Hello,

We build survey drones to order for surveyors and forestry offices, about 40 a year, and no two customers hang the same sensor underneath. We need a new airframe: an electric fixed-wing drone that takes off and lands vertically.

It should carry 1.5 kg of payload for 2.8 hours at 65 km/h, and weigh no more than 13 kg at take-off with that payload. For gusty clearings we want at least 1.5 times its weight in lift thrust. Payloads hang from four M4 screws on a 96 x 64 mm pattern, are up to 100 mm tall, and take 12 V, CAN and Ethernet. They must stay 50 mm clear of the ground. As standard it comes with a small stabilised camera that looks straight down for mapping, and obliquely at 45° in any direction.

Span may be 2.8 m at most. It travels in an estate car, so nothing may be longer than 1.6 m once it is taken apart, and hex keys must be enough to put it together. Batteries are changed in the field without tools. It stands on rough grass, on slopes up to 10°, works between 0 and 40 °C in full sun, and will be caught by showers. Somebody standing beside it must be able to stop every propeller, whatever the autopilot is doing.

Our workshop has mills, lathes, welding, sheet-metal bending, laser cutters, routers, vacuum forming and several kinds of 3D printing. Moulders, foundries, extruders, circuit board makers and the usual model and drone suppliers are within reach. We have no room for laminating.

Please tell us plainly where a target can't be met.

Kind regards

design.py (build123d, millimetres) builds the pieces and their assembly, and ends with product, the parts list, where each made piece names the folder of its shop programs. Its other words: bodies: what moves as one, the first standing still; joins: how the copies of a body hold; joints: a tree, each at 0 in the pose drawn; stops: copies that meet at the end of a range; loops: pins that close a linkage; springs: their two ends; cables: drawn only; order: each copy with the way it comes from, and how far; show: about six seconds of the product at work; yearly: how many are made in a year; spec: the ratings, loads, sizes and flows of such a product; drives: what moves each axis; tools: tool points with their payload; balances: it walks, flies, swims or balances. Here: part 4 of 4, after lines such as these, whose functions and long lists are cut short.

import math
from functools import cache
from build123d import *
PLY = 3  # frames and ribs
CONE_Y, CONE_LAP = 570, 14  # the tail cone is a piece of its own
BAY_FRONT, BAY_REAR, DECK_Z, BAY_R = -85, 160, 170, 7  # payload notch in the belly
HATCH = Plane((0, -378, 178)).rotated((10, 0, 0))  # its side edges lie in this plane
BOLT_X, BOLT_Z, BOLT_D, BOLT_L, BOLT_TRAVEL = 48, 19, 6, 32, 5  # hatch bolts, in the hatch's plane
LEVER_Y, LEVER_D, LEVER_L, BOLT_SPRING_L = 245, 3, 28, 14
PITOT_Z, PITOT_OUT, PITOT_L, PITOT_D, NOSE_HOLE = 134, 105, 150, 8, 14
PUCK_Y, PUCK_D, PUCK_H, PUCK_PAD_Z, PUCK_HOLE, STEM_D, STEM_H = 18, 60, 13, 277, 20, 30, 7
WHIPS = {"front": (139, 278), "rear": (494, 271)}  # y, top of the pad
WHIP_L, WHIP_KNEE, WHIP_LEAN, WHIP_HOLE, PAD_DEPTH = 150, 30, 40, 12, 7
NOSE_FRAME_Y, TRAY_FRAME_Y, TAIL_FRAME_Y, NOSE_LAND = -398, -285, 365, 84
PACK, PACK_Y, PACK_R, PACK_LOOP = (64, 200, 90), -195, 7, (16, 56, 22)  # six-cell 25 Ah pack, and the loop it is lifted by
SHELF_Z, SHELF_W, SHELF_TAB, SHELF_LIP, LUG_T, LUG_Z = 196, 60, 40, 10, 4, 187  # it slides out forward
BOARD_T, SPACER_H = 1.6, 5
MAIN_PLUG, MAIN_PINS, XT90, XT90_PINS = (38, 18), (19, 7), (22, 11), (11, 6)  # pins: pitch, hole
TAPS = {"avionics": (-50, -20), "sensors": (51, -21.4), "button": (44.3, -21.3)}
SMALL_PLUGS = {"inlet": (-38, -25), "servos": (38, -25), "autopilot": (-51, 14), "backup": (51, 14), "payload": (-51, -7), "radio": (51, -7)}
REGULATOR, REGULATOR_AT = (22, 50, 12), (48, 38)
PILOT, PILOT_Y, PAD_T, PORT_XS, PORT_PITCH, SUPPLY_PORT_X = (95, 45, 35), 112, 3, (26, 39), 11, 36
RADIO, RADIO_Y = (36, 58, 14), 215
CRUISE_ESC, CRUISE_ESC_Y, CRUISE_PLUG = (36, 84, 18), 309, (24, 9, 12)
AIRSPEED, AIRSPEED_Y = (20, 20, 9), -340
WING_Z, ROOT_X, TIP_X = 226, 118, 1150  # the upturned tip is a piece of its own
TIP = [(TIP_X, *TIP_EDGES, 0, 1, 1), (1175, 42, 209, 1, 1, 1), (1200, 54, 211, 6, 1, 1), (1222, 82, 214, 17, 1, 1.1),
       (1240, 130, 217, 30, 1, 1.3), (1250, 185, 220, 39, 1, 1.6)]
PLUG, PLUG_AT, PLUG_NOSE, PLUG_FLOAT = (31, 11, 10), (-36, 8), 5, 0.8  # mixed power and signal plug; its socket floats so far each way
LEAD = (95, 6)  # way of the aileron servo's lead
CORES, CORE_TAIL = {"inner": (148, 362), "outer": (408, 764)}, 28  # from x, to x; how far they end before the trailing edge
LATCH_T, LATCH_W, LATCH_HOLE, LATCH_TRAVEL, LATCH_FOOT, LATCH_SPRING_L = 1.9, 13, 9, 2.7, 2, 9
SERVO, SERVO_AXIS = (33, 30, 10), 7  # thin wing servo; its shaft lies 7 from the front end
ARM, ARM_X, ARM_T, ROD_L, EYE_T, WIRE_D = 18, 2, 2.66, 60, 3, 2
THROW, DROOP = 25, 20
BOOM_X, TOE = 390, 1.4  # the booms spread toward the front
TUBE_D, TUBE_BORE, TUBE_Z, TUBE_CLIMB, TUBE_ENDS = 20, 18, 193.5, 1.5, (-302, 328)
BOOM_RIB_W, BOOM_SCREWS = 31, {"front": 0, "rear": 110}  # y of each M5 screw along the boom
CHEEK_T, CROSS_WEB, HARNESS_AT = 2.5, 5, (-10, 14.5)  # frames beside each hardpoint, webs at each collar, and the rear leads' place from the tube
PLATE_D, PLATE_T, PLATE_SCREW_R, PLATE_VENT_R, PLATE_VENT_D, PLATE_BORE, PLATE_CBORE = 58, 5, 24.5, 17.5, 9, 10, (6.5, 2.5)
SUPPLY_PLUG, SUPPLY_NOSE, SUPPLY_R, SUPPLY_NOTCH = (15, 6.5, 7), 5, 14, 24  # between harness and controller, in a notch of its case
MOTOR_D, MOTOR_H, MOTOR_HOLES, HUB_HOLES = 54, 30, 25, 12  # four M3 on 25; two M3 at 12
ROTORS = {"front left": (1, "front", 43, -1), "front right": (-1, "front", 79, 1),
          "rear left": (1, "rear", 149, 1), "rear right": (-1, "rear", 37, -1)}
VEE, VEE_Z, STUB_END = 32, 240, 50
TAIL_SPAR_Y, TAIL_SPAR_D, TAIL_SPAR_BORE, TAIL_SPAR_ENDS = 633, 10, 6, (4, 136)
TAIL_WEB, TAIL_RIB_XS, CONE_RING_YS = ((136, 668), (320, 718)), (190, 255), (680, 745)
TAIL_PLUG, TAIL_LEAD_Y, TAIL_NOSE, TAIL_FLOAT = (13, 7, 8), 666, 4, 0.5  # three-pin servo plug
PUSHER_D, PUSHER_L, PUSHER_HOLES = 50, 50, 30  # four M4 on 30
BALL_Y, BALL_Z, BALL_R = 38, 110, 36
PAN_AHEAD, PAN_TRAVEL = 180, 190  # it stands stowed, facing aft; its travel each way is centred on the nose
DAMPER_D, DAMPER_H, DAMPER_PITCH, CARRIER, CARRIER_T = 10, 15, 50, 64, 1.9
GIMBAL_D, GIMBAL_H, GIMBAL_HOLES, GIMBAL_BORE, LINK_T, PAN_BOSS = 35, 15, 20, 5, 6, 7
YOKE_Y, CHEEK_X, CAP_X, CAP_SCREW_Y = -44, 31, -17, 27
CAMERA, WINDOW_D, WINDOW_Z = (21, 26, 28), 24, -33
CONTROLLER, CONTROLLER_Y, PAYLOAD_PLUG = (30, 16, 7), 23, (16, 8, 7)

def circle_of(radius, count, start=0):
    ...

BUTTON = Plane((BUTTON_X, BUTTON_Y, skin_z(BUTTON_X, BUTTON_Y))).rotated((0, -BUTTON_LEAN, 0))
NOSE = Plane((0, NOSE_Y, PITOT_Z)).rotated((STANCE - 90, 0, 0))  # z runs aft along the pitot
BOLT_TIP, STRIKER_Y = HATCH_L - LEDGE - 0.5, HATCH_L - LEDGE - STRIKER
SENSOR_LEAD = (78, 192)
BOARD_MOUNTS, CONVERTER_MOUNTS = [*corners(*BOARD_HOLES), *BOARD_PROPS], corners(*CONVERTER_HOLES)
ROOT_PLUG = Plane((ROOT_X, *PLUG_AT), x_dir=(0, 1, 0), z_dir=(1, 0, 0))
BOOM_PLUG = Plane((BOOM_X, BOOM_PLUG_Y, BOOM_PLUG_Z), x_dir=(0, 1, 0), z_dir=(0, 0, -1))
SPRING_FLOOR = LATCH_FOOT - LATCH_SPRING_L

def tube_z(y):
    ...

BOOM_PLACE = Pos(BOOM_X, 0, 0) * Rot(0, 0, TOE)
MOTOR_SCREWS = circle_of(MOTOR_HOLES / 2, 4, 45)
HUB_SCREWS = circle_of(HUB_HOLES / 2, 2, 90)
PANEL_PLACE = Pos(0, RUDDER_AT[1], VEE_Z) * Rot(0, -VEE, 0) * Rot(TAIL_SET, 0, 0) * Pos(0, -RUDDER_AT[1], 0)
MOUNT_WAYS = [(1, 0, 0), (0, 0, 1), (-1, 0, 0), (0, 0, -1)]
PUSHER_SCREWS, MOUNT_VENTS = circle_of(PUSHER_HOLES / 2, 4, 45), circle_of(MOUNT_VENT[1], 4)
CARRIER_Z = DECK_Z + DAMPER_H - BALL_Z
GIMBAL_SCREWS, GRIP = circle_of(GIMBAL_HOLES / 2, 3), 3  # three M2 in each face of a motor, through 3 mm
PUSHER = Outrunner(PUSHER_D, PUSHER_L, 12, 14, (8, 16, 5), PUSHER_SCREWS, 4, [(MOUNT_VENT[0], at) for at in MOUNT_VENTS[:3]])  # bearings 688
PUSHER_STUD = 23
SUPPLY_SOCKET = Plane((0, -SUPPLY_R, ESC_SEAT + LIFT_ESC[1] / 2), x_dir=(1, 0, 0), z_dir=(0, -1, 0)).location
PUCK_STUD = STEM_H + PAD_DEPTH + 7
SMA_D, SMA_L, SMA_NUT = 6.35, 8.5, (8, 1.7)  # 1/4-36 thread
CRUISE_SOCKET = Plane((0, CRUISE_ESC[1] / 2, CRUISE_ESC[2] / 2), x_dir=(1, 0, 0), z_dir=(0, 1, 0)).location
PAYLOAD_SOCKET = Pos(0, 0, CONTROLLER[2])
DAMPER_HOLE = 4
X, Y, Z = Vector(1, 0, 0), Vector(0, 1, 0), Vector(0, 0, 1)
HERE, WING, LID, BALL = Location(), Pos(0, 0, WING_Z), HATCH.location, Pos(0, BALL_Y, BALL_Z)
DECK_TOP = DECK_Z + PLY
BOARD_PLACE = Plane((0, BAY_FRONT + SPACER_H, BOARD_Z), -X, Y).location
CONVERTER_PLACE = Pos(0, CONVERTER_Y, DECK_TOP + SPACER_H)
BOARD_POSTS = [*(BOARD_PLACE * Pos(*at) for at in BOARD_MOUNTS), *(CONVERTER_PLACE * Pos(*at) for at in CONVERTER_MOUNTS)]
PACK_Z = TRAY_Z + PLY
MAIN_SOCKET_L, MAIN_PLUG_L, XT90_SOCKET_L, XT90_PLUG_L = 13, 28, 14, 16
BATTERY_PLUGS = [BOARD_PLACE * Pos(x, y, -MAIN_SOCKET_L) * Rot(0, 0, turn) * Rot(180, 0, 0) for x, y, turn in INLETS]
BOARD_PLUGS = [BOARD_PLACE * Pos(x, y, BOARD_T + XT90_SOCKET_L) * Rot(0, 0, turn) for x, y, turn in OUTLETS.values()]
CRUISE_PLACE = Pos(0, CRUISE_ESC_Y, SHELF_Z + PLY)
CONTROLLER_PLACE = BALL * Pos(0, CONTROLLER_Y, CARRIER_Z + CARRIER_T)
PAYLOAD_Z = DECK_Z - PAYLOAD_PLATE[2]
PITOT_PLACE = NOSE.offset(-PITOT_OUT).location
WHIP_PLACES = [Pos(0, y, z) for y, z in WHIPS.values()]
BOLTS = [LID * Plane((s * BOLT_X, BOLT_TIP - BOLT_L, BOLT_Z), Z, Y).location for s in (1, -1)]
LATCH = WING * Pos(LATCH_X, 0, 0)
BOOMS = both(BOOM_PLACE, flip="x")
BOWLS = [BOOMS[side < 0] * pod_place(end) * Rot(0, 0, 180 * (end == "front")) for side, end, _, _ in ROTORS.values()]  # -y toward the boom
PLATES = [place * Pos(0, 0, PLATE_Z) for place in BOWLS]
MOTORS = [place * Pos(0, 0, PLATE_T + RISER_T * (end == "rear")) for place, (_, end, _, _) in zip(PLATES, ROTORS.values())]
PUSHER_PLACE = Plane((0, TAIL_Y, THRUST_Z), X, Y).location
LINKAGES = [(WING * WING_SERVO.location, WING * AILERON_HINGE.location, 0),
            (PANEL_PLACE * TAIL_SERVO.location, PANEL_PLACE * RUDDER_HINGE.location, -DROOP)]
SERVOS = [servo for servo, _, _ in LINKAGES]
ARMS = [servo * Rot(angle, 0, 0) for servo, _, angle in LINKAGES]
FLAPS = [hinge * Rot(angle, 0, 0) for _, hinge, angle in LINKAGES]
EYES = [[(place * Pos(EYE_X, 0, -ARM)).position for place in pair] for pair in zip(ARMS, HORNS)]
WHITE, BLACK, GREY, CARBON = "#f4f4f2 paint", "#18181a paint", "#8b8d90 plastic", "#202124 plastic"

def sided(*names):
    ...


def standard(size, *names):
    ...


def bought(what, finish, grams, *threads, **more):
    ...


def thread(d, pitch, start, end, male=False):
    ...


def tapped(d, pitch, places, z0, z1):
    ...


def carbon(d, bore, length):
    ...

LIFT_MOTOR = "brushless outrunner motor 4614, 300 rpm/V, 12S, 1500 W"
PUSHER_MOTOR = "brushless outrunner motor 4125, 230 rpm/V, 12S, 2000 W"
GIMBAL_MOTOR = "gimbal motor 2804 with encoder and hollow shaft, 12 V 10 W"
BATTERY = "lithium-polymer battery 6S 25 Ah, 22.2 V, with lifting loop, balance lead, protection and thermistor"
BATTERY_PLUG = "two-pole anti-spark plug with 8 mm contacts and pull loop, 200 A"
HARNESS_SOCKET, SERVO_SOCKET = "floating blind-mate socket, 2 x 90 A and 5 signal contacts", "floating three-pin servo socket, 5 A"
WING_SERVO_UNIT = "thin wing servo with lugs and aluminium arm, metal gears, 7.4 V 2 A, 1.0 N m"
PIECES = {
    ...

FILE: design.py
    "Incidence bush": bought("slotted locating bush for an 8 pin, 13 x 8, with flat", "stainless steel", 4.5, material="stainless steel"),
    "Tail bush": bought("slotted locating bush for a 4 pin, 8 x 6, with flat", "stainless steel", 1.5, material="stainless steel"),
    "Pod sleeve": bought("flanged compression limiter for M3, 5 x 3", "stainless steel", 0.3, material="stainless steel"),
    "Boom tube": carbon(TUBE_D, TUBE_BORE, TUBE_ENDS[1] - TUBE_ENDS[0]),
    "Tail spar": carbon(TAIL_SPAR_D, TAIL_SPAR_BORE, TAIL_SPAR_ENDS[1] - TAIL_SPAR_ENDS[0]),  # it is chamfered and cross-drilled on assembly
    "Lift stator": bought(LIFT_MOTOR, BLACK, 70, *tapped(3, 0.5, MOTOR_SCREWS, 0, 6)),
    "Lift winding": bought(LIFT_MOTOR, "copper", 44),
    "Lift bearing": bought(LIFT_MOTOR, "steel", 3),
    "Lift bell": bought(LIFT_MOTOR, BLACK, 70, *tapped(3, 0.5, HUB_SCREWS, MOTOR_H, MOTOR_H - 5.2)),
    "Clockwise propeller": bought("carbon propeller 14 x 7 inch, clockwise", GREY, 26),
    "Anticlockwise propeller": bought("carbon propeller 14 x 7 inch, anticlockwise", GREY, 26),
    "Lift controller": bought("round motor controller 60 A, 12S, with heat sink, opto input, supply socket and three-pole socket", "black anodised aluminium", 46),
    "Supply plug": bought("latching mixed plug, 2 x 40 A and 2 signal contacts", "yellow plastic", 2),
    "Phase plug": bought("round three-pole plug, 60 A", "black plastic", 3),
    "Pusher stator": bought(PUSHER_MOTOR, GREY, 130, *tapped(4, 0.7, PUSHER_SCREWS, 0, 6)),
    "Pusher winding": bought(PUSHER_MOTOR, "copper", 75),
    "Pusher bearing": bought(PUSHER_MOTOR, "steel", 4),
    "Pusher bell": bought(PUSHER_MOTOR, "aluminium", 115, thread(8, 1.25, (0, 0, PUSHER_L + 9), (0, 0, PUSHER_L + PUSHER_STUD), True)),
    "Pusher propeller": bought("carbon pusher propeller 17 x 10 inch", GREY, 45),
    "Cruise controller": bought("motor controller 115 A, 12S, with brake, opto input and three-pole socket", "blue anodised aluminium", 110),
    "Cruise plug": bought("three-pole plug, 90 A", "black plastic", 8),
    "Servo": bought(WING_SERVO_UNIT, "red anodised aluminium", 27),
    "Servo arm": bought(WING_SERVO_UNIT, "black anodised aluminium", 2, thread(2, 0.4, (ARM_X, 0, -ARM), (ARM_X + ARM_T, 0, -ARM))),
    "Pushrod": bought("pushrod M2 with two rod ends, 60 between centres", "blackened steel", 3),
    "Rod end bush": bought("brass spacer 3.2 x 2.1 x 3.4", "brass", 0.1, material="brass"),
    "Hinge bush": bought("brass bush 3 x 2.03 x 3", "brass", 0.1, material="brass"),
    "Gimbal stator": bought(GIMBAL_MOTOR, BLACK, 26, *tapped(2, 0.4, GIMBAL_SCREWS, 0, 4)),
    "Gimbal rotor": bought(GIMBAL_MOTOR, BLACK, 18, *tapped(2, 0.4, GIMBAL_SCREWS, GIMBAL_H, 11.2)),
    "Gimbal controller": bought("three-axis gimbal controller, 12 V 3 A", "green plastic", 8),
    "Payload plug": bought("keyed ten-pin plug, 3 A", "black plastic", 1),
    "Camera": bought("survey camera module with lens, inertial sensor and Ethernet output, 12 V 4 W", BLACK, 60),
    "Camera window": bought("coated glass window 24 x 1.5", "clear", 2, material="glass"),
    "Damper": bought("silicone vibration bobbin 10 x 15, M3 inside", "blue rubber", 2.5,
                     thread(3, 0.5, (0, 0, 0), (0, 0, DAMPER_HOLE)), thread(3, 0.5, (0, 0, DAMPER_H), (0, 0, DAMPER_H - DAMPER_HOLE))),
    "Battery": bought(BATTERY, "#2a4f8a plastic", 2650),
    "Battery loop": bought(BATTERY, "black fabric", 3, material="fabric"),
    "Battery strap": bought("hook-and-loop strap 20 wide", "black fabric", 12, material="fabric"),
    "Battery socket": bought("two-pole board socket with 8 mm contacts, 200 A", "black plastic", 22),
    "Battery plug": bought(BATTERY_PLUG, "black plastic", 26),
    "Plug loop": bought(BATTERY_PLUG, "red fabric", 1, material="fabric"),
    "Servo regulator": bought("switching regulator, 12S to 7.4 V 10 A", "blue anodised aluminium", 24),
    "Power socket": bought("XT90 board socket, 90 A", "yellow plastic", 8),
    "Power plug": bought("XT90 plug, 90 A", "yellow plastic", 8),
    "Harness socket": bought(HARNESS_SOCKET, "black plastic", 9),
    "Harness frame": bought(HARNESS_SOCKET, "black plastic", 1),
    "Harness plug": bought("mixed plug, 2 x 90 A and 5 signal contacts", "black plastic", 9),
    "Boom plug": bought("angled mixed plug with closed back, 2 x 90 A and 5 signal contacts", "black plastic", 9),
    "Tail socket": bought(SERVO_SOCKET, "black plastic", 1),
    "Tail socket frame": bought(SERVO_SOCKET, "black plastic", 0.4),
    "Tail plug": bought("three-pin servo plug, 5 A", "black plastic", 1),
    "Autopilot": bought("autopilot with inertial sensors and barometer on its carrier, two supply inlets, 5 V 3 W", "#e0701e plastic", 75),
    "Radio": bought("data and video radio with Ethernet and two antenna ports, 12 V 8 W", "aluminium", 55),
    "Airspeed sensor": bought("differential pressure sensor, 5 V", "green plastic", 5),
    "Pitot": bought("pitot-static tube 8 x 150 with two barbs", "aluminium", 14),
    "GNSS puck": bought("RTK GNSS receiver with compass, M10 stud, 5 V", "#303032 plastic", 48, thread(10, 1, (0, 0, -PUCK_STUD), (0, 0, -6), True)),
    "Antenna socket": bought("SMA bulkhead socket", "brass", 4, thread(SMA_D, 0.706, (0, 0, 0), (0, 0, SMA_L), True)),
    "Whip": bought("hinged whip antenna, SMA", "black plastic", 20, thread(SMA_D, 0.706, (0, 0, 0), (0, 0, SMA_L - 1))),
    "Antenna nut": bought("SMA panel nut", "blackened steel", 0.3, thread(SMA_D, 0.706, (0, 0, 0), (0, 0, SMA_NUT[1]))),
    "Arming button": bought("latching stop button with normally closed contact and lamp, 12 V", "grey plastic", 3),
    "Hatch gasket": bought("self-adhesive EPDM foam tape 3 x 2, 850 long", "black foam", 1, material="foam"),
    "Pusher grommet": bought("rubber grommet for a 6 hole", "black rubber", 0.1, material="rubber"),
    "Lead bush": bought("nylon cable bush for a 7 hole, bore 5", "black plastic", 0.1),
    "Nut plate": bought("bonded nut plate M3, self-locking", "stainless steel", 1.5, thread(3, 0.5, (0, 0, 0), (0, 0, 4.5))),
    "Payload nut": bought("bonded nut plate M4, self-locking", "stainless steel", 2, thread(4, 0.7, (0, 0, 0), (0, 0, 6))),
    "Board spacer": bought("nylon spacer 6 x 3.2 x 5", "white plastic", 0.2),
    # Machine screws without a lock nut go in with medium threadlocker, which is not listed
    **standard("TAPPING 2.2x6.5", "Keeper screw", "Cover screw", "Servo screw", "Wire screw", "Cap screw"),
    **standard("ISO4762 M2x5", "Pan screw"), **standard("ISO4762 M2x6", "Pushrod screw", "Stator screw", "Rotor screw"),
    **standard("ISO7380 M3x5", "Carrier screw", "Damper screw"), **standard("ISO7380 M3x6", "Motor screw"),
    **standard("ISO7380 M3x8", "Deck screw", "Mount screw"), **standard("ISO7380 M3x12", "Prop screw", "Shelf screw", "Riser screw"),
    **standard("ISO7380 M3x16", "Board screw", "Pod screw"), **standard("ISO7380 M4x12", "Payload screw"),
    **standard("ISO4026 M3x12", "Tail screw"), **standard("ISO4762 M4x8", "Pusher screw"),
    **standard("ISO4762 M5x50", "Front boom screw"), **standard("ISO4762 M5x30", "Rear boom screw"),
    **standard("ISO10511 M3", "Board nut"), **standard("ISO10511 M4", "Lock nut"), **standard("ISO7040 M8", "Pusher nut"),
    **standard("ISO4035 M10x1", "Puck nut"), **standard("ISO7089 M8", "Pusher washer"),
    **standard("INSERT M3x4", "Deck insert", "Tail insert"), **standard("FOOT 8x6", "Root buffer"),
    **standard("ISO2338 4x20", "Tail pin"), **standard("ISO2338 3x28", "Bolt lever"), **standard("MAGNET 15x3", "Hatch magnet"),
}

BODIES, JOINS, JOINTS, STOPS, LOOPS, SPRINGS, DRIVES, CABLES = {"airframe": []}, [], [], [], [], [], [], []
SIDES = [("Left", 1, 1), ("Right", -1, 2)]  # name, sign of x, number of the copy


def c(name, *numbers):
    """Copies by their numbers."""
    return [f"{name}-{n}" for n in numbers or (1,)]


def lot(name, size, n=1):
    """The n-th set of so many copies."""
    return c(name, *range(size * (n - 1) + 1, size * n + 1))


def ones(*names, n=1):
    return [f"{name}-{n}" for name in names]


def join(how, these, those):
    JOINS.extend([a, b, how] for a in these for b in those)


def put(what, way=None, travel=40, **more):
    return {"put": what, **({"from": list(way), "travel": travel} if way is not None else {}), **more}


def group(name, steps, way=None, travel=40, **more):
    return [{"group": name, "steps": steps}, put(["@" + name], way, travel, **more)]


def joint(name, kind, on, copies, at, axis, **more):
    BODIES[name] = copies
    JOINTS.append({"name": name, "type": kind, "on": on, "moves": name, "at": list(at), "axis": list(axis), **more})


def drive(name, by, rated, peak, speed):
    DRIVES.append({"joint": name, "by": by, "rated": rated, "peak": peak, "speed": speed, "brake": False})


def on_side(vector, side):
    x, y, z = vector
    return Vector(side * x, y, z)


def axis_of(place, name="z_dir"):
    return getattr(Plane(place), name)


# ---- Body
HALVES = ones(*sided("body half"))
BULKHEADS = ones("Front bulkhead", "Rear bulkhead")
STRIPS = ones("Front keel strip", "Rear keel strip", "Front spine strip", "Rear spine strip")
join("glue", HALVES[:1], HALVES[1:])
join("glue", HALVES, [*BULKHEADS, *STRIPS, *ones("Tail frame", "Nose frame", "Tray frame", "Hatch sill", "Tail cone", "Puck pad", "Front whip pad", "Rear whip pad", "Nose bush")])
join("glue", lot("Side wall", 2), [*BULKHEADS, "Centre sleeve-1"])
join("glue", c("Battery tray"), ones("Front bulkhead", "Tray frame", "Airspeed sensor", "Battery stop"))
join("glue", c("Shelf"), ones("Shelf lug", "Radio", "Cruise controller"))
join("glue", c("Rear bulkhead"), c("Nut plate"))
join("glue", c("Deck"), ["Servo regulator-1", *lot("Payload nut", 4)])
join("glue", c("Front bulkhead"), lot("Battery cushion", 2))
join("glue", c("Pitot"), ones("Nose bush", "Nose frame"))
join("glue", c("Arming button"), HALVES[1:])
join("glue", c("Autopilot pad"), ones("Deck", "Autopilot"))
join("glue", c("Tail cone"), c("Sole", 3))
join("press", c("Tail cone"), lot("Tail insert", 2))
join("solder", c("Power board"), [*lot("Power socket", 3), *lot("Battery socket", 2)])
join("press", c("Cruise controller"), c("Cruise plug"))
join("press", c("Pusher mount"), lot("Pusher grommet", 3))
join("tie", lot("Battery strap", 2), [*lot("Battery", 2), "Battery tray-1"])
for n in (1, 2, 3):
    join("press", c("Power socket", n), c("Power plug", n))

POWER_POSTS, DECK_POSTS = range(1, len(BOARD_MOUNTS) + 1), range(len(BOARD_MOUNTS) + 1, len(BOARD_POSTS) + 1)
BULKHEAD_STEPS = [
    put(c("Front bulkhead")), put(c("Board screw", *POWER_POSTS), -Y), put(c("Board spacer", *POWER_POSTS), Y),
    *group("power board", [put(c("Power board")), put(lot("Battery socket", 2), -Y), put(lot("Power socket", 3), Y)], Y),
    put(c("Board nut", *POWER_POSTS), Y), put(lot("Battery cushion", 2), -Y)]
FRAME_STEPS = [
    put(c("Side wall")), put(c("Deck rail"), X), put(lot("Deck insert", 3), -Z), put(c("Side wall", 2), -X), put(c("Deck rail", 2), -X), put(lot("Deck insert", 3, 2), -Z),
    *group("front bulkhead", BULKHEAD_STEPS, -Y), put(c("Rear bulkhead"), Y), put(c("Battery tray"), -Y), put(c("Tray frame"), -Z), put(c("Nut plate"), Y),
    put(ones("Battery stop", "Airspeed sensor"), Z)]
SHELF_STEPS = [put(c("Shelf")), put(c("Shelf lug"), -Z), put(ones("Radio", "Cruise controller"), Z), put(c("Cruise plug"), Y)]
PUSHER_STEPS = [
    put([*ones("Pusher stator", "Pusher winding", "Pusher bell"), *lot("Pusher bearing", 2)]), put(c("Pusher mount"), -Y), put(lot("Pusher screw", 4), -Y),
    put(lot("Pusher grommet", 3), -Y)]
PUCK_STEPS = [put(c("Puck pad")), put(c("Puck stem"), Z), put(c("GNSS puck"), Z), put(c("Puck nut"), -Z)]
ORDER = [
    put(HALVES[1:]), put(c("Arming button"), BUTTON.z_dir), put(STRIPS, X, 120), *group("frames", FRAME_STEPS, X, 220),
    put(ones("Nose frame", "Tail frame", "Nose bush", "Hatch sill", "Tail cone"), X, 220),
    put(HALVES[:1], X, 120), put(ones("Hatch magnet", "Hatch gasket"), HATCH.z_dir), put(c("Centre sleeve"), X, 240), put(c("Sole", 3), -Z),
    put(c("Pitot"), -NOSE.z_dir, 80), *group("puck", PUCK_STEPS, Z),
    *(step for n, end in enumerate(WHIPS, 1) for step in group(
        f"{end} whip", [put(c(f"{end.title()} whip pad")), put(c("Antenna socket", n), -Z), put(c("Antenna nut", n), Z), put(c("Whip", n), Z)], Z)),
    *group("pusher motor", PUSHER_STEPS, Y), *(put(c("Mount screw", n), way) for n, way in enumerate(MOUNT_WAYS, 1)),
    *group("shelf", SHELF_STEPS, path=[[0, -212, 0], [0, 0, -140]]), put(c("Shelf screw"), -Y)]
joint("pusher", "hinge", "airframe", ones("Pusher bell", "Pusher propeller", "Pusher washer", "Pusher nut"), PUSHER_PLACE.position, Y)
drive("pusher", ones("Pusher stator", "Pusher bell"), 1.3, 1.85, 8000 * 6)

# ---- Gimbal and deck
joint("camera pan", "hinge", "airframe", [*ones("Gimbal rotor", "Pan arm"), *lot("Rotor screw", 3), "Gimbal stator-2", *lot("Stator screw", 3)],
      BALL.position, Z, range=[PAN_AHEAD - PAN_TRAVEL, PAN_AHEAD + PAN_TRAVEL])
joint("camera roll", "hinge", "camera pan", ["Gimbal rotor-2", "Roll yoke-1", *lot("Rotor screw", 3, 2), "Gimbal stator-3", *lot("Stator screw", 3, 2)],
      BALL.position, Y, range=[-40, 40])
joint("camera tilt", "hinge", "camera roll", ["Gimbal rotor-3", *ones("Camera housing", "Camera cap", "Camera", "Camera window"), *lot("Rotor screw", 3, 3), *lot("Cap screw", 2)],
      BALL.position, X, range=[-10, 110])
for n, name in enumerate(("camera pan", "camera roll", "camera tilt"), 1):
    drive(name, ones("Gimbal stator", "Gimbal rotor", n=n), 0.05, 0.1, 120)
join("glue", c("Camera housing"), ones("Camera", "Camera window"))
join("glue", c("Gimbal carrier"), ones("Gimbal controller", "Lead bush"))
join("press", c("Gimbal controller"), c("Payload plug"))
gimbal_motor = lambda n: ones("Gimbal stator", "Gimbal rotor", n=n)
GIMBAL_STEPS = [
    put(c("Roll yoke")), put(gimbal_motor(2), -Y), put(lot("Rotor screw", 3, 2), Y, 10), put(gimbal_motor(3), -X, 20), put(lot("Stator screw", 3, 2), X),
    put(c("Pan arm"), -Y, 20), put(lot("Stator screw", 3), -Y), put(gimbal_motor(1), Z), put(lot("Rotor screw", 3), -Z, 10),
    put(c("Camera housing"), -X, 70), put(lot("Rotor screw", 3, 3), -X), put(c("Camera"), None, path=[[0, 0, 8], [-60, 0, 0]]),
    put(c("Camera window"), -Z), put(c("Camera cap"), -X), put(lot("Cap screw", 2), -X)]
PAYLOAD_STEPS = [
    put(c("Payload plate")), put(lot("Damper", 4), Z), put(lot("Damper screw", 4), -Z), put(c("Gimbal carrier"), Z), put(lot("Carrier screw", 4), Z),
    *group("gimbal", GIMBAL_STEPS, -Z), put(lot("Pan screw", 3), Z), put(ones("Gimbal controller", "Lead bush"), Z), put(c("Payload plug"), Z)]
DECK_STEPS = [
    put(c("Deck")), put(lot("Payload nut", 4), Z), put(c("Board screw", *DECK_POSTS), -Z), put(c("Board spacer", *DECK_POSTS), Z),
    put(c("Converter board"), Z), put(c("Board nut", *DECK_POSTS), Z), put(ones("Servo regulator", "Autopilot pad"), Z), put(c("Autopilot"), Z)]

# ---- Control surfaces, numbered as their servos
SURFACE_STEPS = {}
for (side, sign, _), k in ((s, k) for s in SIDES for k in (0, 1)):
    n, kind = k + 2 - sign, ("aileron", "ruddervator")[k]
    name, angle = f"{side.lower()} {kind}", LINKAGES[k][2]
    out, down = on_side(axis_of(SERVOS[k], "x_dir"), sign), -on_side(axis_of(SERVOS[k]), sign)
    eye, horn_eye = (on_side(at, sign) for at in EYES[k])
    joint(f"{name} servo", "hinge", "airframe", [f"Servo arm-{n}", *ones("Pushrod screw", "Rod end bush", n=2 * n - 1)],
          on_side(SERVOS[k].position, sign), out * sign, range=[-THROW - angle, THROW - angle])
    joint(f"{name} pushrod", "hinge", f"{name} servo", c("Pushrod", n), eye, out * sign)
    joint(name, "hinge", "airframe", [f"{side} {kind}-1", f"Horn-{n}", *lot("Hinge bush", 2, n), *ones("Pushrod screw", "Rod end bush", n=2 * n)],
          on_side(FLAPS[k].position, sign), out * sign)
    LOOPS.append({"between": [f"{name} pushrod", name], "at": list(horn_eye), "axis": list(out * sign)})
    drive(f"{name} servo", ones("Servo", "Servo arm", n=n), 0.35, 1.0, 400)
    join("glue", c(f"{side} {kind}"), [f"Horn-{n}", *lot("Hinge bush", 2, n)])
    surface = [put(c(f"{side} {kind}")), put(c("Hinge bush", 2 * n - 1), -out), put(c("Hinge bush", 2 * n), out), put(c("Horn", n), -on_side(axis_of(FLAPS[k]), sign))]
    SURFACE_STEPS[name] = [
        *group(name, surface, on_side(axis_of(FLAPS[k], "y_dir"), sign), 70), put(c(f"{kind.title()} wire", 1 if sign > 0 else 2), -out if k else out, 280 if k else 440),
        put(ones("Servo", "Servo arm", n=n), down), put(lot("Servo screw", 2, n), down), put(c("Servo cover", n), path=[list(down * 5), list(on_side(axis_of(ARMS[k]), sign) * -20)]),
        put(lot("Cover screw", 4, n), down), put(lot("Rod end bush", 2, n), out, 10), put(c("Pushrod", n), out, 10), put(lot("Pushrod screw", 2, n), out, 10)]

# ---- Lift drives
POD_STEPS = {}
for n, (name, (sign, end, _, turn)) in enumerate(ROTORS.items(), 1):
    up, prop = axis_of(MOTORS[n - 1]), c("Anticlockwise propeller" if turn > 0 else "Clockwise propeller", 1 if end == "front" else 2)
    joint(f"{name} rotor", "hinge", "airframe", [*ones("Lift bell", "Prop plate", n=n), *prop, *lot("Prop screw", 2, n)], MOTORS[n - 1].position, up * turn)
    drive(f"{name} rotor", ones("Lift stator", "Lift bell", n=n), 0.8, 1.15, 10500 * 6)
    join("glue", c("Motor plate", n), c("Phase plug", n))
    join("glue", c(f"{end.title()} arm", 1 if sign > 0 else 2), lot("Pod sleeve", 4, n))
    join("press", c("Lift controller", n), c("Supply plug", n))
    risers, screws = (c("Motor riser", n - 2), lot("Riser screw", 4, n - 2)) if end == "rear" else ([], lot("Motor screw", 4, n))
    motor = [put([*ones("Lift stator", "Lift winding", "Lift bell", n=n), *lot("Lift bearing", 2, n)]), *(put([riser], -up) for riser in risers), put(c("Motor plate", n), -up),
             put(screws, -up), put(c("Phase plug", n), -up), put(c("Lift controller", n), -up),
             put(c("Supply plug", n), axis_of(BOWLS[n - 1] * SUPPLY_SOCKET), 20)]  # above the pod, on the drawn-out leads
    POD_STEPS[name] = [put(lot("Pod sleeve", 4, n), -up, 10), *group(f"{name} motor", motor, up), put(lot("Pod screw", 4, n), -up),
                       put(prop, up), put(c("Prop plate", n), up), put(lot("Prop screw", 2, n), up)]

# ---- Wings, booms and tail panels
ORDER.append(put(c("Wing joiner"), X, 530))

for side, sign, n in SIDES:
    low, out = side.lower(), X * sign
    fairing, root, boom_rib, servo_rib, tip, upper, lower, centre, panel = (
        f"{side} {name}-1" for name in ("fairing", "root rib", "boom rib", "servo rib", "wing tip", "upper skin", "lower skin", "boom centre", "tail panel"))
    ribs, latch = ones("Outer rib", "End rib", n=n), f"{low} wing latch"
    foam, strips = ones(*(f"{side} {bay} core" for bay in CORES)), ones(*(f"{side} {bay} nose strip" for bay in ("inner", "middle", "outer")))
    bushes = lot("Hinge bush", 2, 4 + n)
    root_plug, boom_plug = 2 * n - 1, 2 * n
    collars, hardpoints = ones("Front boom collar", "Rear boom collar", n=n), lot("Boom hardpoint", 2, n)
    join("glue", c("Deck rail", n), c("Side wall", n))
    join("press", c("Deck rail", n), lot("Deck insert", 3, n))
    join("press", c("Battery socket", n), c("Battery plug", n))
    join("glue", c("Battery", n), c("Battery loop", n))
    join("glue", [fairing], [HALVES[n - 1], "Centre sleeve-1", f"Harness frame-{root_plug}", *ones("Incidence bush", "Root buffer", n=n)])
    join("glue", [upper], [lower])
    join("glue", [upper, lower], [root, boom_rib, servo_rib, tip, *ribs, *foam, *strips, f"Rear spar-{n}"])
    join("glue", [root], ones("Wing spar", "Wing sleeve", "Incidence pin", "Harness plug", n=n))
    join("glue", [boom_rib], [f"Harness frame-{boom_plug}", *collars])
    join("glue", [servo_rib], bushes[:1])
    join("glue", [tip], bushes[1:])
    join("glue", c("Hinge lug", n), ones("End rib", "Rear spar", n=n))
    join("glue", c("Boom tube", n), [centre, *ones("Front arm", "Rear arm", n=n)])
    join("glue", [centre], ones("Front arm", "Rear arm", "Sole", "Boom plug", n=n))
    join("glue", [centre, f"Boom tube-{n}"], hardpoints)  # they cure with the boom screwed to its wing
    join("glue", [panel], ones("Tail spar", "Tail pin", "Tail plug", "Ruddervator wire", n=n))
    join("glue", c("Tail cone"), ones("Tail socket frame", "Tail bush", n=n))
    join("glue", c("Latch plate", n), c("Latch button", n))
    seat = on_side(LATCH.position, sign)
    joint(latch, "slide", "airframe", ones("Latch plate", "Latch button", n=n), seat, Z, range=[-LATCH_TRAVEL, 0])
    STOPS += [{"joint": latch, "at": 0, "between": ones("Latch plate", "Latch keeper", n=n)},
              {"joint": latch, "at": -LATCH_TRAVEL, "between": ones("Latch button", "Latch keeper", n=n)}]
    SPRINGS.append({"copy": f"Latch spring-{n}", "from": ["airframe", list(seat + Z * SPRING_FLOOR)], "to": [latch, list(seat + Z * LATCH_FOOT)]})
    tube_way = axis_of(BOOMS[n - 1] * Rot(TUBE_CLIMB, 0, 0), "y_dir")
    boom = [put([centre]), put(hardpoints, Z, 50), put(c("Boom tube", n), tube_way, 520), put(c("Front arm", n), -tube_way, 200), put(c("Rear arm", n), tube_way, 170),
            put(c("Boom plug", n), Z), put(c("Sole", n), -Z), *POD_STEPS[f"front {low}"], *POD_STEPS[f"rear {low}"]]
    bones = [put([root]), put(c("Lock pin", n), -out), put(c("Lock nut", n), out), put(ones("Incidence pin", "Harness plug", n=n), -out),
             put(ones("Wing spar", "Wing sleeve", n=n), out), put([boom_rib], out, 650), put(ones("Harness socket", "Harness frame", n=boom_plug), -Z), put(collars, Z),
             put([servo_rib], out, 250), put(bushes[:1], out), put(ribs, out, 100), put(c("Rear spar", n), Y), put(c("Hinge lug", n), Y)]
    wing = [put([lower]), put(foam, Z), *group(f"{low} wing frame", bones, Z), put(strips, Z),
            *group(f"{low} wing tip", [put([tip]), put(bushes[1:], -out)], Z), put([upper], Z), *SURFACE_STEPS[f"{low} aileron"], put(c("Wire screw", n), -Z),
            *group(f"{low} boom", boom, -Z), put(ones("Front boom screw", "Rear boom screw", n=n), Z, 60)]
    along, normal = (on_side(way, sign) for way in (axis_of(PANEL_PLACE, "x_dir"), axis_of(PANEL_PLACE)))
    tail = [put([panel]), *SURFACE_STEPS[f"{low} ruddervator"], put(ones("Tail spar", "Tail pin", "Tail plug", n=n), -along, 100)]
    ORDER += [put([fairing], out, 400), put(ones("Harness socket", "Harness frame", n=root_plug), out), put(ones("Incidence bush", "Root buffer", n=n), out),
              put(c("Latch spring", n), Z), put(c("Latch plate", n), Z),
              put(c("Latch keeper", n), Z), put(lot("Keeper screw", 2, n), Z), put(c("Latch button", n), Z),
              *group(f"{low} wing", wing, out, 300, aside={name: [0, 0, -LATCH_TRAVEL] for name in BODIES[latch]}),
              put(c("Tail insert", n), normal), put(ones("Tail socket", "Tail socket frame", n=n), along), put(c("Tail bush", n), along),
              *group(f"{low} tail", tail, along, 60), put(c("Tail screw", n), normal)]

# The heavy leads are plugged in through the open notch; then deck and payload close it
ORDER += [put(lot("Power plug", 3), Y, 12), *group("deck", DECK_STEPS, -Z, 140), put(lot("Deck screw", 6), -Z),
          *group("payload", PAYLOAD_STEPS, -Z, 140), put(lot("Payload screw", 4), -Z)]

# ---- Batteries and hatch
LID_BOLTS = [f"{side.lower()} hatch bolt" for side, _, _ in SIDES]
joint("hatch", "slide", "airframe", [*ones("Hatch", "Bolt guide", "Magnet pad"), "Hatch magnet-2", *lot("Bolt spring", 2)], HATCH.origin, HATCH.z_dir,
      range=[0, 60], comes_out=True, after={name: -BOLT_TRAVEL for name in LID_BOLTS},
      holds_by="hand")  # two sprung bolts and a pair of magnets hold it shut; open, it is carried off
join("glue", c("Hatch"), ones("Bolt guide", "Magnet pad"))
join("glue", c("Magnet pad"), c("Hatch magnet", 2))
join("glue", c("Hatch sill"), ones("Hatch magnet", "Hatch gasket"))
for n, (name, place) in enumerate(zip(LID_BOLTS, BOLTS), 1):
    joint(name, "slide", "hatch", ones("Hatch bolt", "Bolt lever", n=n), place.position, HATCH.y_dir, range=[-BOLT_TRAVEL, 0])
    join("press", c("Hatch bolt", n), c("Bolt lever", n))
    STOPS += [{"joint": name, "at": end, "between": [f"Bolt lever-{n}", "Bolt guide-1"]} for end in (0, -BOLT_TRAVEL)]
    SPRINGS.append({"copy": f"Bolt spring-{n}", "from": ["hatch", list(place.position - HATCH.y_dir * BOLT_SPRING_L)], "to": [name, list(place.position)]})
HATCH_STEPS = [put(c("Hatch")), put(ones("Bolt guide", "Magnet pad"), -HATCH.z_dir), put(c("Hatch magnet", 2), -HATCH.z_dir),
               put(lot("Bolt spring", 2), HATCH.y_dir, 50), put(lot("Hatch bolt", 2), HATCH.y_dir), put(lot("Bolt lever", 2), HATCH.z_dir)]
ORDER += [
    *(put(ones("Battery", "Battery loop", n=n), path=[[0, 0, 12], [0, -43, 0], [0, 0, 160]]) for n in (1, 2)), put(lot("Battery strap", 2), in_place="threaded"),
    *(put(ones("Battery plug", "Plug loop", n=n), path=[[0, -14, 0], [0, 0, 4], [0, -42, 0], [0, 0, 70]]) for n in (1, 2)),
    *group("hatch", HATCH_STEPS, path=[list(HATCH.y_dir * -4.7 + HATCH.z_dir * 0.7), list(HATCH.z_dir * 60)],  # hooked in by its bolts, then lowered onto the magnet
           turn={"at": list(HATCH.from_local_coords((0, BOLT_TIP - 2, BOLT_Z))), "axis": [1, 0, 0], "angle": -1.5}),
    *(put(c(name), Y) for name in ("Pusher propeller", "Pusher washer", "Pusher nut"))]

# ======== Cables
# 44.4 V: two 6S packs on 10 mm2 leads and 200 A anti-spark plugs, which are the main switch; the power board puts them in series and
#   measures them. 64 A in hover with the full payload, 185 A for seconds with all five motors at full power. Plus and minus run side by side everywhere.
#   Each wing: 80 A fuse, 90 A plugs, 6 mm2; 4 mm2 and a latching 40 A plug to each lift controller (34 A at most), and its three-pole plug to the motor.
#   Pusher: 60 A fuse, 90 A plug, 6 mm2 to the cruise controller (48 A at most), and three phases to the motor.
#   Converter board: 10 A fuse, 1 mm2. Each of its five outlets has a fuse of its own, and each voltage its own kind of plug.
# The arming button is the stop button. The power board's transistor switch is on only while the button's loop is closed: a pressed button,
#   a broken core or a pulled plug cuts all five motor controllers off the packs, whatever the autopilot does. Its lamp shows that they are
#   live, and the board's sensor lead tells the autopilot so, beside current and voltage. Avionics and servos stay on.
# 5 V, twice 3 A, to the autopilot's two inlets; either one carries it, and through it the GNSS puck and the airspeed sensor.
# 7.4 V, 10 A from the servo regulator: the autopilot's servo rail; a three-core lead to each servo, whose sensor is its own.
# 12 V, twice 3 A: one for the radio, one for the payload plug, which also takes the autopilot's CAN and gives Ethernet video to the radio.
# The gimbal controller has a seven-core lead to each motor (three phases, four for its encoder), and a ten-core lead to the camera (supply,
#   Ethernet, inertial sensor). They twist in the hollow shafts; pan is limited to 190 degrees each way from dead ahead.
# The autopilot commands the five controllers through their opto inputs, by a signal pair each; they need no encoders, and brake electrically.

RED_WIRE, BLACK_WIRE, SIGNAL = "#c0281e plastic", "black plastic", "#d9d9d9 plastic"
POWER, RIBBON, JACKET = (RED_WIRE, BLACK_WIRE), (SIGNAL, RED_WIRE, BLACK_WIRE), (SIGNAL,)  # the jacket holds four to six cores


def cable(d, finish, start, leaving, between, end, arriving, sides=(1,), bodies=None, shift=(0, 0, 0)):
    points = [Vector(p) + Vector(shift) for p in (start, *between, end)]
    steps = [b - a for a, b in zip(points, points[1:])]
    ways = [Vector(leaving), *((a / a.dot(a) + b / b.dot(b)).normalized() for a, b in zip(steps, steps[1:])), Vector(arriving)]
    for side in sides:
        CABLES.append({"d": d, "finish": finish, "through": [[body, list(on_side(p, side)), list(on_side(w, side))]
                                                             for body, p, w in zip(bodies or ["airframe"] * len(points), points, ways)]})


def cores(finishes, d, apart, *route, **more):
    """Several cores side by side."""
    for k, finish in enumerate(finishes):
        cable(d, finish, *route, shift=Vector(apart) * ((len(finishes) - 1) / 2 - k), **more)


def at(place, *point):
    return (place * Pos(*point)).position


def tap(name):
    return at(BOARD_PLACE, *TAPS[name], BOARD_T)


def on_board(name):
    return at(CONVERTER_PLACE, *SMALL_PLUGS[name], BOARD_T)


def port(column, row):
    """A socket of the autopilot: columns 1 and 2 on the left, -1 and -2 on the right."""
    return Vector(math.copysign(PORT_XS[abs(column) - 1], column), PILOT_Y + PORT_PITCH * row, DECK_TOP + PAD_T + 13)


def to_port(finishes, d, start, leaving, between, column, row, loop=True, **more):
    """A lead from the airframe has a loop, so that the deck can be lowered and unplugged."""
    end = port(column, row)
    back = Vector(between[-1][0] - end.X, between[-1][1] - end.Y).normalized()
    arch = [end + back * out + Z * up for out, up in ([(30, 42), (26, 56), (15.5, 61), (5, 56), (1, 42)] if loop else [(4, 17)])]
    cores(finishes, d, X * d, start, leaving, [*between, *arch], end, -Z, **more)


def from_wing(*points):
    return [Vector(p) + Z * WING_Z for p in points]


def fold(x):
    """Slack behind the tail frame, laid aft, forward and aft again: the shelf is drawn out to be plugged in."""
    bend = lambda y, z, way: [(x, y + way * 15 * math.sin(a), z - 15 * math.cos(a)) for a in (k * math.pi / 4 for k in range(5))]
    return [(x, 465, 202), *bend(505, 217, 1), (x, 465, 232), *bend(425, 247, -1), (x, 465, 260.5)]


COIL_R, COIL_RISE, COIL_STEP, COIL_HEADINGS = 10.3, 1.8, 7, (12, 36, 60, 78, *[81] * 9, 75, 50, 25)


def coil(y, top, way, beside, above):
    """A turn and a half inside an arm, 72 of slack: motor and controller are lifted out of the pod to be unplugged."""
    round_about = 0
    for k, heading in enumerate(map(math.radians, COIL_HEADINGS), 1):
        y, round_about = y + way * COIL_STEP * math.cos(heading), round_about + COIL_STEP * math.sin(heading)
        turn, r = (round_about + beside * math.cos(heading)) / COIL_R, COIL_R + above
        yield r * math.sin(turn), y - way * beside * math.sin(heading), top - COIL_R + r * math.cos(turn) + COIL_RISE * (k / len(COIL_HEADINGS)) ** 8


PAIR, UP = (1, -1), axis_of(MOTORS[0])
PACK_TOP, RADIO_Z, ESC_Z = PACK_Z + PACK[2], SHELF_Z + PLY + RADIO[2] / 2, SHELF_Z + PLY + CRUISE_ESC[2] / 2
RADIO_FRONT, REGULATOR_Z = RADIO_Y - RADIO[1] / 2, DECK_TOP + REGULATOR[2] - 3
WING_FEED, PUSHER_FEED = (at(BOARD_PLUGS[k], 0, 0, XT90_PLUG_L) for k in (0, 2))
ROOT_IN, ROOT_OUT = (at(WING * ROOT_PLUG.location, 0, 0, way * PLUG[2]) for way in (-1, 1))
BOOM_IN, BOOM_OUT = (at(WING * BOOM_PLUG.location, 0, 0, z) for z in (-PLUG[2], PLUG[2] - 3))

# Packs
for place in BATTERY_PLUGS:
    for finish, pin in zip(("#c0281e silicone", "black silicone"), PAIR):
        end = at(place, pin * MAIN_PINS[0] / 2, 0, MAIN_PLUG_L)
        upper = end.Z > place.position.Z
        cable(6.5, finish, (end.X, PACK_Y - 11 * upper, PACK_TOP), (0, 0.8, 0.6), [(end.X, -166, 219 + 12 * upper)], end, Y)

# Wings and booms
cores(POWER, 4, (0, 0, -4.2), WING_FEED, Y, [(45.5, -38, 231.5), (50, -26, 231), (62, -20.5, 231), (74, -24.5, 232), (84, -33, 233.5), (96, -39, 234)], ROOT_IN - Y * 4, X, sides=PAIR)
to_port(JACKET, 3, ROOT_IN + Y * 10, -X, [(88, -28, 230), (74, -27, 222), (58, -20, 215), (47, 0, 212), (44, 30, 212), (42, 58, 216)], 2, -1, sides=PAIR)
cores(POWER, 4, (0, 4.2, 0), ROOT_OUT - Y * 2, X, from_wing((245, -38, 8), (355, -38, 12), (371, -38, 13), (379, -38, 12.7), (387, -38, 8.8)), BOOM_IN + Y * 4, -Z, sides=PAIR)
cores(RIBBON, 1, Y, ROOT_OUT + Y * 6, X, from_wing((245, -30, 8), (360, -30, 10), (376, -30, 10), (386, -30, 8)), BOOM_IN + Y * 12, -Z, sides=PAIR)
cores(RIBBON, 1.1, (1.1, -1.1, 0), ROOT_OUT + Y * 12, X, from_wing((134, -21.5, 7), (137.5, -14, 4), (138, 0, -2), (138, 12, -5), (138, 22, -5.3), (138, 62, -4), (138, 80, -1), (141, 91, 3.5),
      *((x, *LEAD) for x in (150, 165, 245, BOOM_X, 580, 750)), (772, LEAD[0], 3.5)), at(SERVOS[0], -SERVO[0], 5, 1), X, sides=PAIR)
for n, end, way in ((0, "front", -1), (2, "rear", 1)):
    run = {"front": [(0, -90, 207), (0, -140, 205.3), (0, -230, 202), (0, -285, 199.4), (0, TUBE_ENDS[0], 198.8)],
           "rear": [*((HARNESS_AT[0], y + past, tube_z(y + past) + HARNESS_AT[1]) for y in BOOM_SCREWS.values() for past in (-8, 8)),
                    (-4, 160, 212.8), (0, 205, 214), (0, 300, 215.4), (0, TUBE_ENDS[1], 215.5)]}[end]
    for finish, d, beside, above in ((RED_WIRE, 3.3, 1.65, 0), (BLACK_WIRE, 3.3, -1.65, 0), (SIGNAL, 1.2, 0, 1.6)):
        off, lead = Vector(beside, 0, above), [*((x + beside, y, z + above) for x, y, z in run), *coil(*run[-1][1:], way, beside, above)]
        cable(d, finish, BOOM_OUT - X * 0.8 + Y * way * PLUG[0] / 2 + off, Y * way, [at(BOOM_PLACE, *p) for p in lead],
              at(BOWLS[n] * SUPPLY_SOCKET, 0, 0, SUPPLY_PLUG[2]) - off, axis_of(BOWLS[n], "y_dir"), sides=PAIR)
    for x, y in circle_of(1.95, 3, -90):
        cable(3.3, BLACK_WIRE, at(PLATES[n], x, PLATE_VENT_R + y, PLATE_T), UP, [], at(MOTORS[n], x, PLATE_VENT_R + y, 7.2), UP, sides=PAIR)

# Pusher and tail
cores(POWER, 4, (4.5, 0, 0), PUSHER_FEED, Y, [(3, -20, 201), (14, 22, 206), (17, 62, 216), (12, 112, 220), (8, 161, 221), (8, 230, 220), (6.5, 250, 214.5)],
      (6, CRUISE_ESC_Y - CRUISE_ESC[1] / 2, ESC_Z), Y)
to_port(RIBBON, 1, (13, CRUISE_ESC_Y - CRUISE_ESC[1] / 2, ESC_Z), -Y, [(17, 256, 209), (25, 240, 211), (25, 200, 214), (25, 161, 220)], 1, 1)
for k, (_, hole) in zip((1, 0, -1), PUSHER.leads):
    cable(4, BLACK_WIRE, at(CRUISE_PLACE * CRUISE_SOCKET, 4.2 * k, 0, CRUISE_PLUG[2]), Y,
          [(4.2 * k, TAIL_FRAME_Y + 14, 208), *fold(14 + 4.2 * k), (6 + 4.2 * k, CONE_Y, 251), (4.2 * k, TAIL_SPAR_Y, 251), (5 * k, CONE_RING_YS[0], 247), (7 * k, 720, 242),
           at(PUSHER_PLACE, *hole, -22), at(PUSHER_PLACE, *hole, -2)],
          at(PUSHER_PLACE, 1.07 * hole[0], 1.07 * hole[1], 7.2), Y)
ALONG_PANEL = axis_of(PANEL_PLACE, "x_dir")
to_port(RIBBON, 1.1, at(PANEL_PLACE, STUB_END - TAIL_PLUG[2], TAIL_LEAD_Y, 0), -ALONG_PANEL,
        [at(PANEL_PLACE, 26, 662, 0), (18, 648, 234), (19, TAIL_SPAR_Y, 228), (25, CONE_Y, 230), (30, TAIL_FRAME_Y, 230), (33, 260, 220), (36, 161, 222)], 2, 1, sides=PAIR)
cores(RIBBON, 1.1, Y * 1.1, at(PANEL_PLACE, STUB_END + TAIL_PLUG[2], TAIL_LEAD_Y, 0), ALONG_PANEL, [at(SERVOS[1], -48, 5, 1)], at(SERVOS[1], -SERVO[0], 5, 1),
      axis_of(SERVOS[1], "x_dir"), sides=PAIR)

# Avionics
cores(POWER, 2, (2, 0, 0), tap("avionics"), Y, [(47, -45, 203), (30, -12, 210), (5, -4, 212), (-18, -14, 212), (-32, -38, 211), (-37.5, -54, 201)], on_board("inlet"), -Z)
to_port((SIGNAL, *RIBBON), 1, tap("sensors"), Y, [(-53, -55, 202), (-52, 10, 206), (-33, 70, 205)], -1, 0)
cable(3, SIGNAL, at(BUTTON.location, 0, 0, -12), -BUTTON.z_dir,
      [(-20, 403, 243), (-21, 388, 238), (-28, 260, 236), (-36, 163, 240), (-53, 120, 226), (-56, 40, 208), (-54, -20, 206), (-44, -55, 197)], tap("button"), -Y)
for name, side in (("autopilot", -1), ("backup", 1)):
    cable(2.5, SIGNAL, on_board(name), Z, [(side * 50, -14, 192), (side * 47, 0, 195), (side * 40, 40, 192), (side * 37, 72, 186)],
          (side * SUPPLY_PORT_X, PILOT_Y - PILOT[1] / 2 + 4, DECK_TOP + PAD_T + 8), Y)
cores(POWER, 1.4, (1.6, 0, 0), on_board("servos"), Z, [(39, -52, 194), (41, -20, 195), (41, 0, 185)], (41, REGULATOR_AT[1] - REGULATOR[1] / 2, REGULATOR_Z), Y)
to_port(POWER, 2, (55, REGULATOR_AT[1] + REGULATOR[1] / 2, REGULATOR_Z), Y, [(55, 76, 187), (52, 85, 202), (46, 98, 211)], 2, 0, loop=False)
cores(POWER, 1.4, (1.6, 0, 0), on_board("radio"), Z, [(52, -33, 196), (55, 40, 203), (55, 92, 215), (55, 108, 246), (53, 124, 250), (48, 140, 226), (36, 161, 213), (16, 175, 208)],
      (12, RADIO_FRONT, RADIO_Z), Y)
to_port(RIBBON, 1, (-4, RADIO_FRONT, RADIO_Z), -Y, [(-4, 175, 210), (-5, 166, 221), (-14, 156, 226)], -1, 1)
to_port(JACKET, 3, (0, PUCK_Y, PUCK_PAD_Z + STEM_H - PUCK_STUD), -Z, [(0, 22, 254.5), (2, 34, 251), (9, 45, 238), (13, 56, 224), (15, 66, 222)], 1, -1)
to_port(JACKET, 3, (0, AIRSPEED_Y + AIRSPEED[1] / 2, PACK_Z + 5), Y,
        [(4, -320, 123), (15, -314, 125), (50, -313, 136), (71, -298, 158), (77, -200, 180), (SENSOR_LEAD[0], BAY_FRONT - 12, SENSOR_LEAD[1]), (SENSOR_LEAD[0], BAY_FRONT + 9, SENSOR_LEAD[1]),
         (72, 60, 204), (65, 88, 208)], 1, 0)
cable(2, BLACK_WIRE, (2, RADIO_FRONT, RADIO_Z), -Y, [(1, 174, 211), (0, 161, 222), (0, 143, 243)], at(WHIP_PLACES[0], 0, 0, -PAD_DEPTH - 8), Z)
cable(2, BLACK_WIRE, (-14, RADIO_FRONT, RADIO_Z), -Y, [(-14, 179, 209), (-14, 176, 216), (-14, 179, 223), (-14, 188, 226), (-12, 275, 226), (-12, TAIL_FRAME_Y, 218), *fold(-12)[:-1], (-10, 455, 252), (-3, 482, 243)],
      at(WHIP_PLACES[1], 0, 0, -PAD_DEPTH - 8), Z)
cable(3, "clear silicone", at(PITOT_PLACE, 2.2, 0, PITOT_L + 6), NOSE.z_dir, [], (3, AIRSPEED_Y - AIRSPEED[1] / 2 - 5, PACK_Z + 6), Y, sides=PAIR)  # pitot hoses

# Payload: its three leads are long enough to be unplugged under the deck
PAYLOAD_TOP = at(CONTROLLER_PLACE * PAYLOAD_SOCKET, 0, 0, PAYLOAD_PLUG[2])
cores(POWER, 1.4, (1.6, 0, 0), PAYLOAD_TOP - X * 5, Z, [(-8, 60, 232), (-17, 57, 246), (-27, 50, 232), (-36, 34, 208), (-46, -5, 201), (-50, -33, 196)], on_board("payload"), -Z)
to_port(RIBBON, 1, PAYLOAD_TOP, Z, [(-2, 66, 236), (-14, 73, 250), (-28, 80, 232), (-46, 95, 210)], -2, 0, loop=False)
cable(3.5, "blue plastic", PAYLOAD_TOP + X * 5, Z, [(4, 62, 238), (1, 70, 256), (-4, 86, 258), (-7, 100, 238), (-9, 125, 222), (-10, 158, 214)], (-9, RADIO_FRONT, RADIO_Z), Y)

# Gimbal: the way of its leads, link by link, in the ball's coordinates
CARRIER_TOP = CARRIER_Z + CARRIER_T
GIMBAL_WAY = {
    "airframe": [(0, 16.5, CARRIER_TOP + CONTROLLER[2]), (0, 14, 90), (0, 8.2, 92.4), (0, 2.4, 90), (0, 0, 84), (0, 0, CARRIER_Z)],
    "camera pan": [(0, 0, 58), (0, 0, 50.5), (0, -2, 45.7), (0, -7, 43.7), (0, -25, 44), (0, -44, 44), (0, -54, 40), (0, -62, 31), (0, -68.5, 17), (0, -70, 7), (0, -68, 2), (0, -63, 0), (0, -59, 0)],
    "camera roll": [(0, -45, 0), (2, -40.3, 0), (6.5, -38.6, 0), (14, -37, 0), (22, -34.5, 0), (29, -29, 0), (35, -21, 0), (40, -13, 0), (41.5, -6.5, 0), (39.7, -1.9, 0), (35, 0, 0), (31, 0, 0)],
    "camera tilt": [(16, 0, 0), (CAMERA[0] / 2, 0, 0)]}


def gimbal_lead(d, apart, count, last, arriving):
    """Follows the first count points of the way, so far beside it, and ends at last."""
    beside = {"airframe": -X, "camera pan": X, "camera roll": Z, "camera tilt": Vector()}
    way = [(body, at(BALL, *p) + beside[body] * apart) for body, points in GIMBAL_WAY.items() for p in points][:count]
    shaft = len(GIMBAL_WAY["airframe"])  # stowed, the leads make half a turn in the pan shaft; looking ahead, they lie straight
    way[shaft:shaft] = [("airframe", at(BALL, -apart * x, apart * y, CARRIER_Z - 3.4 * k)) for k, (x, y) in enumerate(circle_of(1, 8)[:4], 1)]
    points = [*(p for _, p in way), *(at(BALL, *p) for p in last)]
    cable(d, SIGNAL, points[0], Z, points[1:-1], points[-1], arriving, bodies=[*(body for body, _ in way), *[way[-1][0]] * len(last)])


gimbal_lead(1.9, 0, None, [], -X)
gimbal_lead(1.5, 1.7, 25, [(34, -21, 1.2), (34, -16, 0.6), (CHEEK_X, -12.5, 0)], (-0.8, 0.6, 0))
gimbal_lead(1.5, -1.7, 12, [(-1.7, -53.5, 38), (-1.7, -57, 27), (-1.7, -57, GIMBAL_D / 2)], -Z)
cable(1.5, SIGNAL, at(CONTROLLER_PLACE, CONTROLLER[0] / 2, -4, CONTROLLER[2] / 2), X, [at(BALL, *p) for p in ((22, 15, 82), (25, 7, 81), (25, 2, 77), (22.5, 0, 73.5))],
      at(BALL, GIMBAL_D / 2, 0, CARRIER_Z - 2), -X)

product = {
    "name": "Fixed-wing VTOL survey drone",
    "yearly": 40,
    "pieces": PIECES, "bodies": BODIES, "joins": JOINS, "joints": JOINTS, "stops": STOPS, "loops": LOOPS, "springs": SPRINGS,
    "drives": DRIVES, "cables": CABLES, "order": ORDER,
    "tools": [{"on": "Payload plate-1", "at": [0, BALL_Y, PAYLOAD_Z], "payload_kg": 1.5}],
    "balances": True,
    "show": [
        {"move": {f"{name} rotor": 1080 for name in ROTORS} | {"left aileron servo": THROW, "right aileron servo": -THROW, "camera pan": PAN_AHEAD + 60, "camera tilt": 70},
         "seconds": 2, "steady": True},
        {"move": {f"{name} rotor": 2160 for name in ROTORS} | {"pusher": 1080, "left aileron servo": -THROW, "right aileron servo": THROW, "camera roll": 25,
                                                             "left ruddervator servo": DROOP + THROW, "right ruddervator servo": DROOP + THROW, "camera pan": PAN_AHEAD - 60},
         "seconds": 2, "steady": True},
        {"move": {"pusher": 2520, "left aileron servo": 0, "right aileron servo": 0, "left ruddervator servo": 0, "right ruddervator servo": 0,
                  "camera pan": PAN_AHEAD, "camera roll": 0, "camera tilt": 30}, "seconds": 2, "steady": True}],
    # In ASA and nylon it weighs 12.9 kg, and takes off at 14.1 with the payload: thrust 1.65 times the weight, 64 A in hover,
    # and 2.3 hours at 65 km/h with a tenth in reserve
    "spec": {"grams": 11600, "size": [2 * TIP[-1][0], None, None], "volts": 44.4, "run_hours": 2.8,
             "loads": [{"on": "Motor plate-1", "newtons": 57, "way": list(UP)}, {"on": "Pusher mount-1", "newtons": 60, "way": [0, -1, 0]}]},
}
